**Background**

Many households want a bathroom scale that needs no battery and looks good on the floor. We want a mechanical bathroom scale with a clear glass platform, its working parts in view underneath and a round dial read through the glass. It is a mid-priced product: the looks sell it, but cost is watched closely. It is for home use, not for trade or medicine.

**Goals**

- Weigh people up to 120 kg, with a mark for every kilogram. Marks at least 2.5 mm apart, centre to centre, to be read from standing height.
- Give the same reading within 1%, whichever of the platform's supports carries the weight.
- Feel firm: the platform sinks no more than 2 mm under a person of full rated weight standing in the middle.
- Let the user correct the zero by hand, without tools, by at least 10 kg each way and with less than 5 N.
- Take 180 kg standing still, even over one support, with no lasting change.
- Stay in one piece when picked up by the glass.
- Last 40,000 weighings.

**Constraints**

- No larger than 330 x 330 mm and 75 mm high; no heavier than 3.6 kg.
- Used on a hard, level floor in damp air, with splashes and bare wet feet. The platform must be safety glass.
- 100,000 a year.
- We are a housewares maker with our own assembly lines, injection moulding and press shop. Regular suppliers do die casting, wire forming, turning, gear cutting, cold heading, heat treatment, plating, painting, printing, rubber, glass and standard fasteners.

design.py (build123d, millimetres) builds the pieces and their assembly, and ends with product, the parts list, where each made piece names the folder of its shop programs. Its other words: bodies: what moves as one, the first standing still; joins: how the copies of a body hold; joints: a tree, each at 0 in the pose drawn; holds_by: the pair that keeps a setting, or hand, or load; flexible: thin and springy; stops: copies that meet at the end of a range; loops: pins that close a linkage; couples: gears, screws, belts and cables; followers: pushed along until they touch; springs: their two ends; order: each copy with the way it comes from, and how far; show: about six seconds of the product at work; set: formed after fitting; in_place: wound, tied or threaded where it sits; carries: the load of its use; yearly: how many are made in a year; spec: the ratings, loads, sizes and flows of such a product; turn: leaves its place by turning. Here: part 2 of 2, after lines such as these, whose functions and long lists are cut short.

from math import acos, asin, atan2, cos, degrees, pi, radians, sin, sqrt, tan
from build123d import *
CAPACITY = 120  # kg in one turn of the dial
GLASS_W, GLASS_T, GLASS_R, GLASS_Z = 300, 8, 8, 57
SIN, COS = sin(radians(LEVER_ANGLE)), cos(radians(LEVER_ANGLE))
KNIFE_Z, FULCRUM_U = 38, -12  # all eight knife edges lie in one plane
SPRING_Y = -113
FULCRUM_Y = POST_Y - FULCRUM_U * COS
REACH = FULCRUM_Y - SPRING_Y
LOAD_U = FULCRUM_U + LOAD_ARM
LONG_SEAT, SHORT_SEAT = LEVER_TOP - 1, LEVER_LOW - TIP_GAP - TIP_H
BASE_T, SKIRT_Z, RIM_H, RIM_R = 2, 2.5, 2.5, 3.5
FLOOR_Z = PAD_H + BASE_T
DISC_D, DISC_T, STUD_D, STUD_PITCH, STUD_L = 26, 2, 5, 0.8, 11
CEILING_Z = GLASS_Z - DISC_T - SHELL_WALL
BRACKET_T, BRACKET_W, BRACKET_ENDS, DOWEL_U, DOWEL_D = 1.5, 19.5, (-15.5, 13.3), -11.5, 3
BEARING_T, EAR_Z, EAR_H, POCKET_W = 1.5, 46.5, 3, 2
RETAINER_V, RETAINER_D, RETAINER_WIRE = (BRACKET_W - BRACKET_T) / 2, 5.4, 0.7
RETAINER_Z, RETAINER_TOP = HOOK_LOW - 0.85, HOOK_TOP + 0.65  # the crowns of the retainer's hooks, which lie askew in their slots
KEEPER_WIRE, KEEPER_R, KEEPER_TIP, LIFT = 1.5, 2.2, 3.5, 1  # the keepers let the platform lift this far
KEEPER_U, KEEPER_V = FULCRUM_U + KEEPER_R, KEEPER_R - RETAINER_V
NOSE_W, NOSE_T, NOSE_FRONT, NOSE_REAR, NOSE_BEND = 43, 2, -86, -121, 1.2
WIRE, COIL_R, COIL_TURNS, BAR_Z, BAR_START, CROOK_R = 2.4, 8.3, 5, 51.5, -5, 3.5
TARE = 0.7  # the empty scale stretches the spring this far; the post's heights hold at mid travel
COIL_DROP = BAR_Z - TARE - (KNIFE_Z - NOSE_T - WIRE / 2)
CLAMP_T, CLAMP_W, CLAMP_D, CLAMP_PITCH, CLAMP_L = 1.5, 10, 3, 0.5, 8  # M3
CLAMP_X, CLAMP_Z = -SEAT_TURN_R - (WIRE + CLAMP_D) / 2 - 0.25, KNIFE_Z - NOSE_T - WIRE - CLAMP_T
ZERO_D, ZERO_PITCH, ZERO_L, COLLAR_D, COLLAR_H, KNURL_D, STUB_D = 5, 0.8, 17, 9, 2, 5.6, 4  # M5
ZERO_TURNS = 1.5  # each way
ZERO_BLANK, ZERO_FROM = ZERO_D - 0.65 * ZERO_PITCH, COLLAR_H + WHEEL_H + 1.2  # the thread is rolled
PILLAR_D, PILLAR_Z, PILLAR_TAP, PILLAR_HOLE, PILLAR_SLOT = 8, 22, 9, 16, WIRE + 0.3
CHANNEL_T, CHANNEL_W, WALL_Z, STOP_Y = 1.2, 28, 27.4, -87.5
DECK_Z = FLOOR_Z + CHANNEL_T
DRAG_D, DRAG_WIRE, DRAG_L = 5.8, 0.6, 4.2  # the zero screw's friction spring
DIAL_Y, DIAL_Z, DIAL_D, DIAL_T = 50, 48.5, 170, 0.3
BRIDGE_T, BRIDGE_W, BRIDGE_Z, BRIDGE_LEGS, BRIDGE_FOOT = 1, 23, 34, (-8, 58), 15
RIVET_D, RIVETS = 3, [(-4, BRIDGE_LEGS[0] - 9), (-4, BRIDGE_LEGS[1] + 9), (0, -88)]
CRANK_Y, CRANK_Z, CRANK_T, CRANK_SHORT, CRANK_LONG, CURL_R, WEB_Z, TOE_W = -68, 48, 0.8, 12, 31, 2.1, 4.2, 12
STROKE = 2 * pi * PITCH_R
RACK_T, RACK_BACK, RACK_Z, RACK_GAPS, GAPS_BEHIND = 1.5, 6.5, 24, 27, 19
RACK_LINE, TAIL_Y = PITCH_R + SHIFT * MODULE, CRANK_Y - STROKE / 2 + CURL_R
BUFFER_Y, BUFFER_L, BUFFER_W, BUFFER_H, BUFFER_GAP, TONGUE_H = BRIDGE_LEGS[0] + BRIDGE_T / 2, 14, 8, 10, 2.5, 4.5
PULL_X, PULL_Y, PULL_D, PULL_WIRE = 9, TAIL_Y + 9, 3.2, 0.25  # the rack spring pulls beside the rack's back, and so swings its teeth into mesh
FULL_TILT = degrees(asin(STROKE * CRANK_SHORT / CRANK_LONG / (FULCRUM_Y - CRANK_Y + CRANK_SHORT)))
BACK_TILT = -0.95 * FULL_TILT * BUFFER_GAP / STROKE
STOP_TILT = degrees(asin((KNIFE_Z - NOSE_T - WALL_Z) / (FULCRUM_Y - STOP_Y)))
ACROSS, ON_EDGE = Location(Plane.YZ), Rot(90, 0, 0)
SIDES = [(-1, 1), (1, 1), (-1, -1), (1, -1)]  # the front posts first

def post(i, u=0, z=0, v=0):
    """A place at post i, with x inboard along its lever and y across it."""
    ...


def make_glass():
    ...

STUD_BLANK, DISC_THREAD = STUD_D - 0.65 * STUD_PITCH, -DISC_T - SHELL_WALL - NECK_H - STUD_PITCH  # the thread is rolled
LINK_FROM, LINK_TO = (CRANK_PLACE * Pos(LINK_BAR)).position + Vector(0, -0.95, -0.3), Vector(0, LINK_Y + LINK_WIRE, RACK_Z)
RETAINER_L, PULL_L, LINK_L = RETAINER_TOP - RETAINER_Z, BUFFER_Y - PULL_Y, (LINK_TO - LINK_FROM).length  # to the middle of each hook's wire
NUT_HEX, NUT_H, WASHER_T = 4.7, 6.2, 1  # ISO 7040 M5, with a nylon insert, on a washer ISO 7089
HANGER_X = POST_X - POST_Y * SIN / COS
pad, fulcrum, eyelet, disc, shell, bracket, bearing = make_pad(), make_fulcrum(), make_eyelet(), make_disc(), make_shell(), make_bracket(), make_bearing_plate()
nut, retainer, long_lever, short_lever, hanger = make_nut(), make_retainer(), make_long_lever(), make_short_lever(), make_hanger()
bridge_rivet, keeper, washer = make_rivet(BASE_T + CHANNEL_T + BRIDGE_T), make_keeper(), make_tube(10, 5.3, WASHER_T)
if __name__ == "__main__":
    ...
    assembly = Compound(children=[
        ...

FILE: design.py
        Pos(0, 0, GLASS_Z) * make_glass(),  # Glass-1
        *[post(i, 0, GLASS_Z) * disc for i in range(4)],  # Post disc
        *[post(i, 0, GLASS_Z - DISC_T) * shell for i in range(4)],  # Post shell
        *[post(i) * bracket for i in range(4)],  # Bearing bracket
        *[post(i, 0, CEILING_Z - BRACKET_T - WASHER_T) * washer for i in range(4)],  # Washer
        *[post(i, 0, CEILING_Z - BRACKET_T - WASHER_T) * Rot(180, 0, 0) * nut for i in range(4)],  # Nut

        *[post(i, LOAD_U, KNIFE_Z) * ACROSS * bearing for i in range(4)],  # Bearing plate
        *[post(i, FULCRUM_U, RETAINER_Z, RETAINER_V) * Rot(0, 0, 45) * retainer for i in range(4)],  # Retainer spring
        *[post(i, KEEPER_U, 0, KEEPER_V) * keeper for i in range(4)],  # Keeper
    ])


def four(name):
    return [f"{name}-{i}" for i in (1, 2, 3, 4)]


def at(i, u, z, v=0):
    return list(post(i, u, z, v).position)


def inboard(i, length=1, rise=0):
    return [-SIDES[i][0] * SIN * length, -SIDES[i][1] * COS * length, rise]


def made(folder, material, finish, **more):
    return {"folder": folder, "material": material, "finish": finish, **more}


def put(copies, way=(0, 0, 1), travel=60):
    return {"put": copies.split(", ") if isinstance(copies, str) else copies, "from": list(way), "travel": travel}


X, Y, Z, BELOW = [1, 0, 0], [0, 1, 0], [0, 0, 1], [0, 0, -1]
MILD, CASED, HARD, STUD_STEEL = "steel DC01", "case-hardening steel 16MnCr5", "steel C45", "cold-heading steel C10C"
TOP_SEAT, LOW_SEAT = KNIFE_Z + LONG_SEAT, KNIFE_Z + SHORT_SEAT
POST_DOWN, POST_UP = TARE - ZERO_TURNS * ZERO_PITCH, TARE + ZERO_TURNS * ZERO_PITCH

product = {
    "name": "Glass-top mechanical bathroom scale, 120 kg",
    "yearly": 100000,
    "pieces": {
        "Base": made("base", MILD, "chrome"),
        "Foot pad": made("pad", "rubber NR", "black rubber"),
        "Fulcrum": made("fulcrum", HARD, "nickel"),
        "Channel": made("channel", MILD, "chrome"),
        "Bridge": made("bridge", MILD, "zinc steel"),
        "Zero screw": made("zero_screw", STUD_STEEL, "zinc steel",
                           threads=[{"male": True, "d": ZERO_D, "pitch": ZERO_PITCH, "from": [0, 0, ZERO_L], "to": [0, 0, ZERO_FROM]}]),
        "Zero wheel": made("wheel", "acetal (POM)", "white plastic"),
        "Spring post": made("spring_post", STUD_STEEL, "nickel",
                            threads=[{"male": False, "d": ZERO_D, "pitch": ZERO_PITCH, "from": [0, 0, 0], "to": [0, 0, PILLAR_TAP]}]),
        "Main spring": made("main_spring", "spring steel", "nickel"),
        "Nose plate": made("nose_plate", MILD, "chrome",
                           threads=[{"male": False, "d": CLAMP_D, "pitch": CLAMP_PITCH, "from": [CLAMP_X, 0, -NOSE_T], "to": [CLAMP_X, 0, 0]}]),
        "Span clamp": made("span_clamp", MILD, "zinc steel"),
        "Long lever": made("long_lever", CASED, "chrome", set=True),
        "Short lever": made("short_lever", CASED, "chrome"),
        "Hanger": made("hanger", HARD, "nickel"),
        "Bell crank": made("crank", CASED, "nickel"),
        "Crank pin": made("crank_pin", STUD_STEEL, "nickel"),
        "Rack": made("rack", HARD, "zinc steel"),
        "Rack spring": made("rack_spring", "spring steel", "zinc steel"),
        "Coupling spring": made("coupling_spring", "spring steel", "zinc steel"),
        "Friction spring": made("friction_spring", "spring steel", "zinc steel"),
        "Buffer": made("buffer", "rubber NR", "black rubber"),
        "Pinion shaft": made("pinion", "brass C360", "brass"),
        "Dial hub": made("hub", "ABS", "black plastic"),
        "Dial": made("dial", "aluminium 5052-H32", "#b9c6e0 paint", inside="black paint"),  # the sunk ticks are filled, and the figures printed inside the dots
        "Dial cap": made("cap", "aluminium 5052-H32", "aluminium"),
        "Post disc": made("disc", "aluminium 5052-H32", "aluminium",
                          threads=[{"male": True, "d": STUD_D, "pitch": STUD_PITCH, "from": [0, 0, -DISC_T - STUD_L], "to": [0, 0, DISC_THREAD]}]),
        "Post shell": made("shell", "ABS", "chrome"),
        "Bearing bracket": made("bracket", CASED, "zinc steel"),
        "Bearing plate": made("bearing_plate", HARD, "zinc steel"),
        "Retainer spring": made("retainer", "spring steel", "zinc steel"),
        "Keeper": made("keeper", "stainless steel 304", "stainless steel"),
        "Glass": {"bought": "toughened glass 300 x 300 x 8, edges polished, with its index line and a rough, clear print fired on where the feet stand", "material": "glass", "finish": "clear", "grams": 1795},
        "Tubular rivet": {"bought": "tubular rivet 6 x 0.5 x 8, DIN 7340, steel, black zinc, grips 4", "material": "steel",
                          "finish": "blackened steel", "grams": 0.6, "set": True},
        "Channel rivet": {"bought": f"RIVET {RIVET_D}x{BASE_T + CHANNEL_T:g}"},
        "Bridge rivet": {"bought": f"RIVET {RIVET_D}x{BASE_T + CHANNEL_T + BRIDGE_T:g}"},
        "Stop pin": {"bought": "slotted spring pin ISO 8752 1.5 x 4", "material": "spring steel", "finish": "blackened steel", "grams": 0.04},
        "Clamp screw": {"bought": f"ISO4017 M{CLAMP_D}x{CLAMP_L}"},
        "Pin clip": {"bought": "push-on clip for a plain shaft of 2.5, 7 x 0.25", "material": "spring steel", "finish": "zinc steel", "grams": 0.06, "flexible": True},
        "Washer": {"bought": "ISO7089 M5"},
        "Screw clip": {"bought": "DIN6799 3.2"},
        "Nut": {"bought": "ISO7040 M5"},
    },
    "bodies": {
        "frame": ["Base-1"],
        "long levers": ["Long lever-1", "Long lever-2", "Nose plate-1", "Span clamp-1", "Clamp screw-1"],
        "left hanger": ["Hanger-1"], "right hanger": ["Hanger-2"],
        "left lever": ["Short lever-1"], "right lever": ["Short lever-2"],
        "platform": ["Glass-1", *four("Post disc"), *four("Post shell"), *four("Bearing bracket"), *four("Washer"), *four("Nut"),
                     *four("Bearing plate"), *four("Keeper")],
        "crank": ["Bell crank-1"],
        "rack": ["Rack-1"],
        "dial": ["Pinion shaft-1", "Dial hub-1", "Dial-1", "Dial cap-1"],
        "wheel": ["Zero screw-1", "Zero wheel-1", "Screw clip-1"],
        "spring post": ["Spring post-1", "Stop pin-1"],
    },
    "joins": [
        *[[pad, "Base-1", "glue"] for pad in four("Foot pad")],
        *[[disc, "Glass-1", "glue"] for disc in four("Post disc")],  # clear UV adhesive
        ["Long lever-1", "Nose plate-1", "stake"], ["Long lever-2", "Nose plate-1", "stake"],
        ["Zero wheel-1", "Zero screw-1", "press"], ["Dial hub-1", "Pinion shaft-1", "press"], ["Dial cap-1", "Dial hub-1", "glue"],
        ["Buffer-1", "Bridge-1", "press"], ["Stop pin-1", "Spring post-1", "press"], ["Pin clip-1", "Crank pin-1", "clamp"],
        *[[keeper, bracket, "linked"] for keeper, bracket in zip(four("Keeper"), four("Bearing bracket"))],
    ],

    "joints": [  # the levers' hinges are knife edges in notches, square to each lever; the rear ones are taken about x
        {"name": "weigh", "type": "hinge", "on": "frame", "moves": "long levers", "at": [0, FULCRUM_Y, KNIFE_Z], "axis": X, "range": [BACK_TILT, STOP_TILT],
         "holds_by": "load"},
        *[{"name": f"{side} swing", "type": "hinge", "on": "long levers", "moves": f"{side} hanger", "at": [s * HANGER_X, 0, TOP_SEAT], "axis": X, "range": [-4, 0.5]}
          for side, s in (("left", -1), ("right", 1))],
        *[{"name": f"{side} tilt", "type": "hinge", "on": "frame", "moves": f"{side} lever", "at": at(i, FULCRUM_U, KNIFE_Z), "axis": [-1, 0, 0], "range": [-0.3, 2.5]}
          for side, i in (("left", 2), ("right", 3))],
        {"name": "sink", "type": "slide", "on": "frame", "moves": "platform", "at": [0, 0, GLASS_Z], "axis": BELOW, "range": [-LIFT, 0.85]},
        {"name": "crank", "type": "hinge", "on": "frame", "moves": "crank", "at": [0, CRANK_Y, CRANK_Z], "axis": X, "range": [-5, 42]},
        # The rack may swing 3 further back, into the rubber
        {"name": "rack", "type": "slide", "on": "frame", "moves": "rack", "at": [RACK_LINE, DIAL_Y, RACK_Z], "axis": Y, "range": [-BUFFER_GAP, 23]},
        {"name": "dial", "type": "hinge", "on": "frame", "moves": "dial", "at": [0, DIAL_Y, DIAL_Z], "axis": Z},
        {"name": "zero", "type": "hinge", "on": "frame", "moves": "wheel", "at": [0, SPRING_Y, DECK_Z], "axis": Z,
         "range": [-360 * z / ZERO_PITCH for z in (POST_UP, POST_DOWN)], "holds_by": ["Friction spring-1", "Channel-1"]},
        # The post is guided by its thread alone, and the main spring's bar keeps it from turning
        {"name": "lift", "type": "slide", "on": "frame", "moves": "spring post", "at": [0, SPRING_Y, PILLAR_Z], "axis": Z, "range": [POST_DOWN, POST_UP]},
    ],
    "stops": [{"joint": "weigh", "at": STOP_TILT, "between": ["Nose plate-1", "Channel-1"]},  # at 136 kg
              {"joint": "sink", "at": -LIFT, "between": ["Keeper-1", "Fulcrum-1"]},
              {"joint": "lift", "at": POST_UP, "between": ["Stop pin-1", "Zero screw-1"]},
              {"joint": "rack", "at": -BUFFER_GAP, "between": ["Rack-1", "Buffer-1"]},
              {"joint": "lift", "at": POST_DOWN, "between": ["Spring post-1", "Zero wheel-1"]}],
    "loops": [
        *[{"between": [f"{side} lever", f"{side} hanger"], "at": [s * HANGER_X, 0, LOW_SEAT], "axis": X} for side, s in (("left", -1), ("right", 1))],
    ],
    "followers": [
        {"joint": "sink", "between": ["Bearing plate-1", "Long lever-1"], "toward": 1},
        {"joint": "crank", "between": ["Bell crank-1", "Nose plate-1"], "toward": 1},
        {"joint": "rack", "between": ["Rack-1", "Bell crank-1"], "toward": -1},
    ],
    "couples": [
        {"follows": "dial", "drive": "rack", "ratio": 360 / STROKE, "between": ["Pinion shaft-1", "Rack-1"]},
        {"follows": "lift", "drive": "zero", "ratio": -ZERO_PITCH / 360, "between": ["Spring post-1", "Zero screw-1"]},
    ],
    "springs": [
        {"copy": "Main spring-1", "from": ["spring post", [0, SPRING_Y, BAR_Z - TARE]], "to": ["long levers", [0, SPRING_Y, BAR_Z - TARE - COIL_DROP]]},
        {"copy": "Rack spring-1", "from": ["rack", [PULL_X, PULL_Y, RACK_Z]], "to": ["frame", [PULL_X, PULL_Y + PULL_L, RACK_Z]]},
        {"copy": "Coupling spring-1", "from": ["crank", list(LINK_FROM)], "to": ["rack", list(LINK_TO)]},
        {"copy": "Friction spring-1", "from": ["wheel", [0, SPRING_Y, FLOOR_Z - DRAG_L]], "to": ["frame", [0, SPRING_Y, FLOOR_Z]]},
        *[{"copy": copy, "from": ["frame", at(i, FULCRUM_U, RETAINER_Z, RETAINER_V)], "to": ["platform", at(i, FULCRUM_U, RETAINER_TOP, RETAINER_V)]}
          for i, copy in enumerate(four("Retainer spring"))],
    ],

    "order": [
        {"put": ["Base-1"]}, put(four("Fulcrum")), put(four("Tubular rivet")), put(four("Foot pad"), BELOW),
        {"group": "channel", "steps": [{"put": ["Channel-1"]}, put("Zero screw-1"), put("Friction spring-1", BELOW),
                                       put("Screw clip-1", (-1, 0, 0), 30), put("Zero wheel-1"), put("Spring post-1"), put("Stop pin-1", X, 30)]},
        put("@channel"), put("Channel rivet-1"),
        {"group": "dial drive", "steps": [{"put": ["Bridge-1"]}, put("Rack-1", (0, -1, 0), 110),
                                          {"put": ["Buffer-1"], "path": [[0, 4, 0], [-30, 0, 0]]}, put("Pinion shaft-1", BELOW)]},
        put("@dial drive"), put("Bridge rivet-1, Bridge rivet-2"), put("Rack spring-1"),
        *[step for i in (0, 1) for step in [{"group": f"lever {i + 1}", "steps": [
            {"put": [f"Long lever-{i + 1}"]}, {"put": [f"Hanger-{i + 1}"], "path": [[0, 0, 3], inboard(i, 130)]}]}]],
        {"group": "levers", "steps": [{"put": ["Nose plate-1"]}, put("@lever 1"), put("@lever 2"), put("Main spring-1", BELOW),
                                      put("Span clamp-1", BELOW), put("Clamp screw-1", BELOW)]},
        {"put": ["@levers"], "turn": {"at": [0, FULCRUM_Y, KNIFE_Z], "axis": X, "angle": -1}, "path": [[0, 2.6, 2.4], [0, 0, 60]]},
        *[{"put": [f"Short lever-{i - 1}"], "path": [inboard(i, -7.5, 7.5), [0, 0, 50]]} for i in (2, 3)],
        {"put": ["Bell crank-1"], "path": [[0, -0.5, 9], [0, 8, 0], [0, 0, 40]]}, put("Crank pin-1", X, 40),
        {"put": ["Pin clip-1"], "path": [[-4, 0, 0], [0, 0, 30]]}, {"put": ["Coupling spring-1"], "path": [[0, 24, 4], [0, 0, 50]]},
        {"group": "dial", "steps": [{"put": ["Dial hub-1"]}, put("Dial-1"), put("Dial cap-1")]}, put("@dial"),
        *[{"group": f"bearing {i + 1}", "steps": [
            {"put": [f"Bearing bracket-{i + 1}"]}, {"put": [f"Bearing plate-{i + 1}"], "path": [[0, 0, -EAR_H + 0.2], inboard(i, 4.3), [0, 0, -20]]},
            put(f"Retainer spring-{i + 1}", BELOW)]} for i in range(4)],
        {"group": "platform", "steps": [{"put": ["Glass-1"]}, put(four("Post disc"), BELOW), put(four("Post shell"), BELOW),
                                        *[put(f"@bearing {i}", BELOW) for i in (1, 2, 3, 4)], put(four("Washer"), BELOW), put(four("Nut"), BELOW)]},
        put("@platform"),
        # The keepers go into the brackets with the retainers; the lower hooks of both are then put into the fulcrums, under the shells' rims
        {"put": four("Keeper"), "in_place": "opened"},
    ],
    "show": [
        {"move": {"zero": 180, "weigh": degrees(ZERO_PITCH / 2 / REACH)}, "seconds": 0.7}, {"move": {"zero": 0, "weigh": 0}, "seconds": 0.7},
        *[{"move": {"weigh": FULL_TILT * kg / CAPACITY}, "seconds": s} for kg, s in ((82, 1.4), (72, 0.5), (75, 0.5), (75, 0.8), (0, 1.4))],
    ],
    "carries": [{"on": ["Glass-1"], "newtons": 9.81 * CAPACITY}],
    "spec": {"size": [300, 300, 65], "grams": 3290,
             "loads": [{"on": "Glass-1", "newtons": 9.81 * CAPACITY, "way": BELOW, "at": spot} for spot in ([0, 0, GLASS_Z + GLASS_T], at(3, LOAD_U, GLASS_Z + GLASS_T))],
             "work": [{"drive": "weigh", "by": "foot", "out": "dial", "travel": 360}]},
}
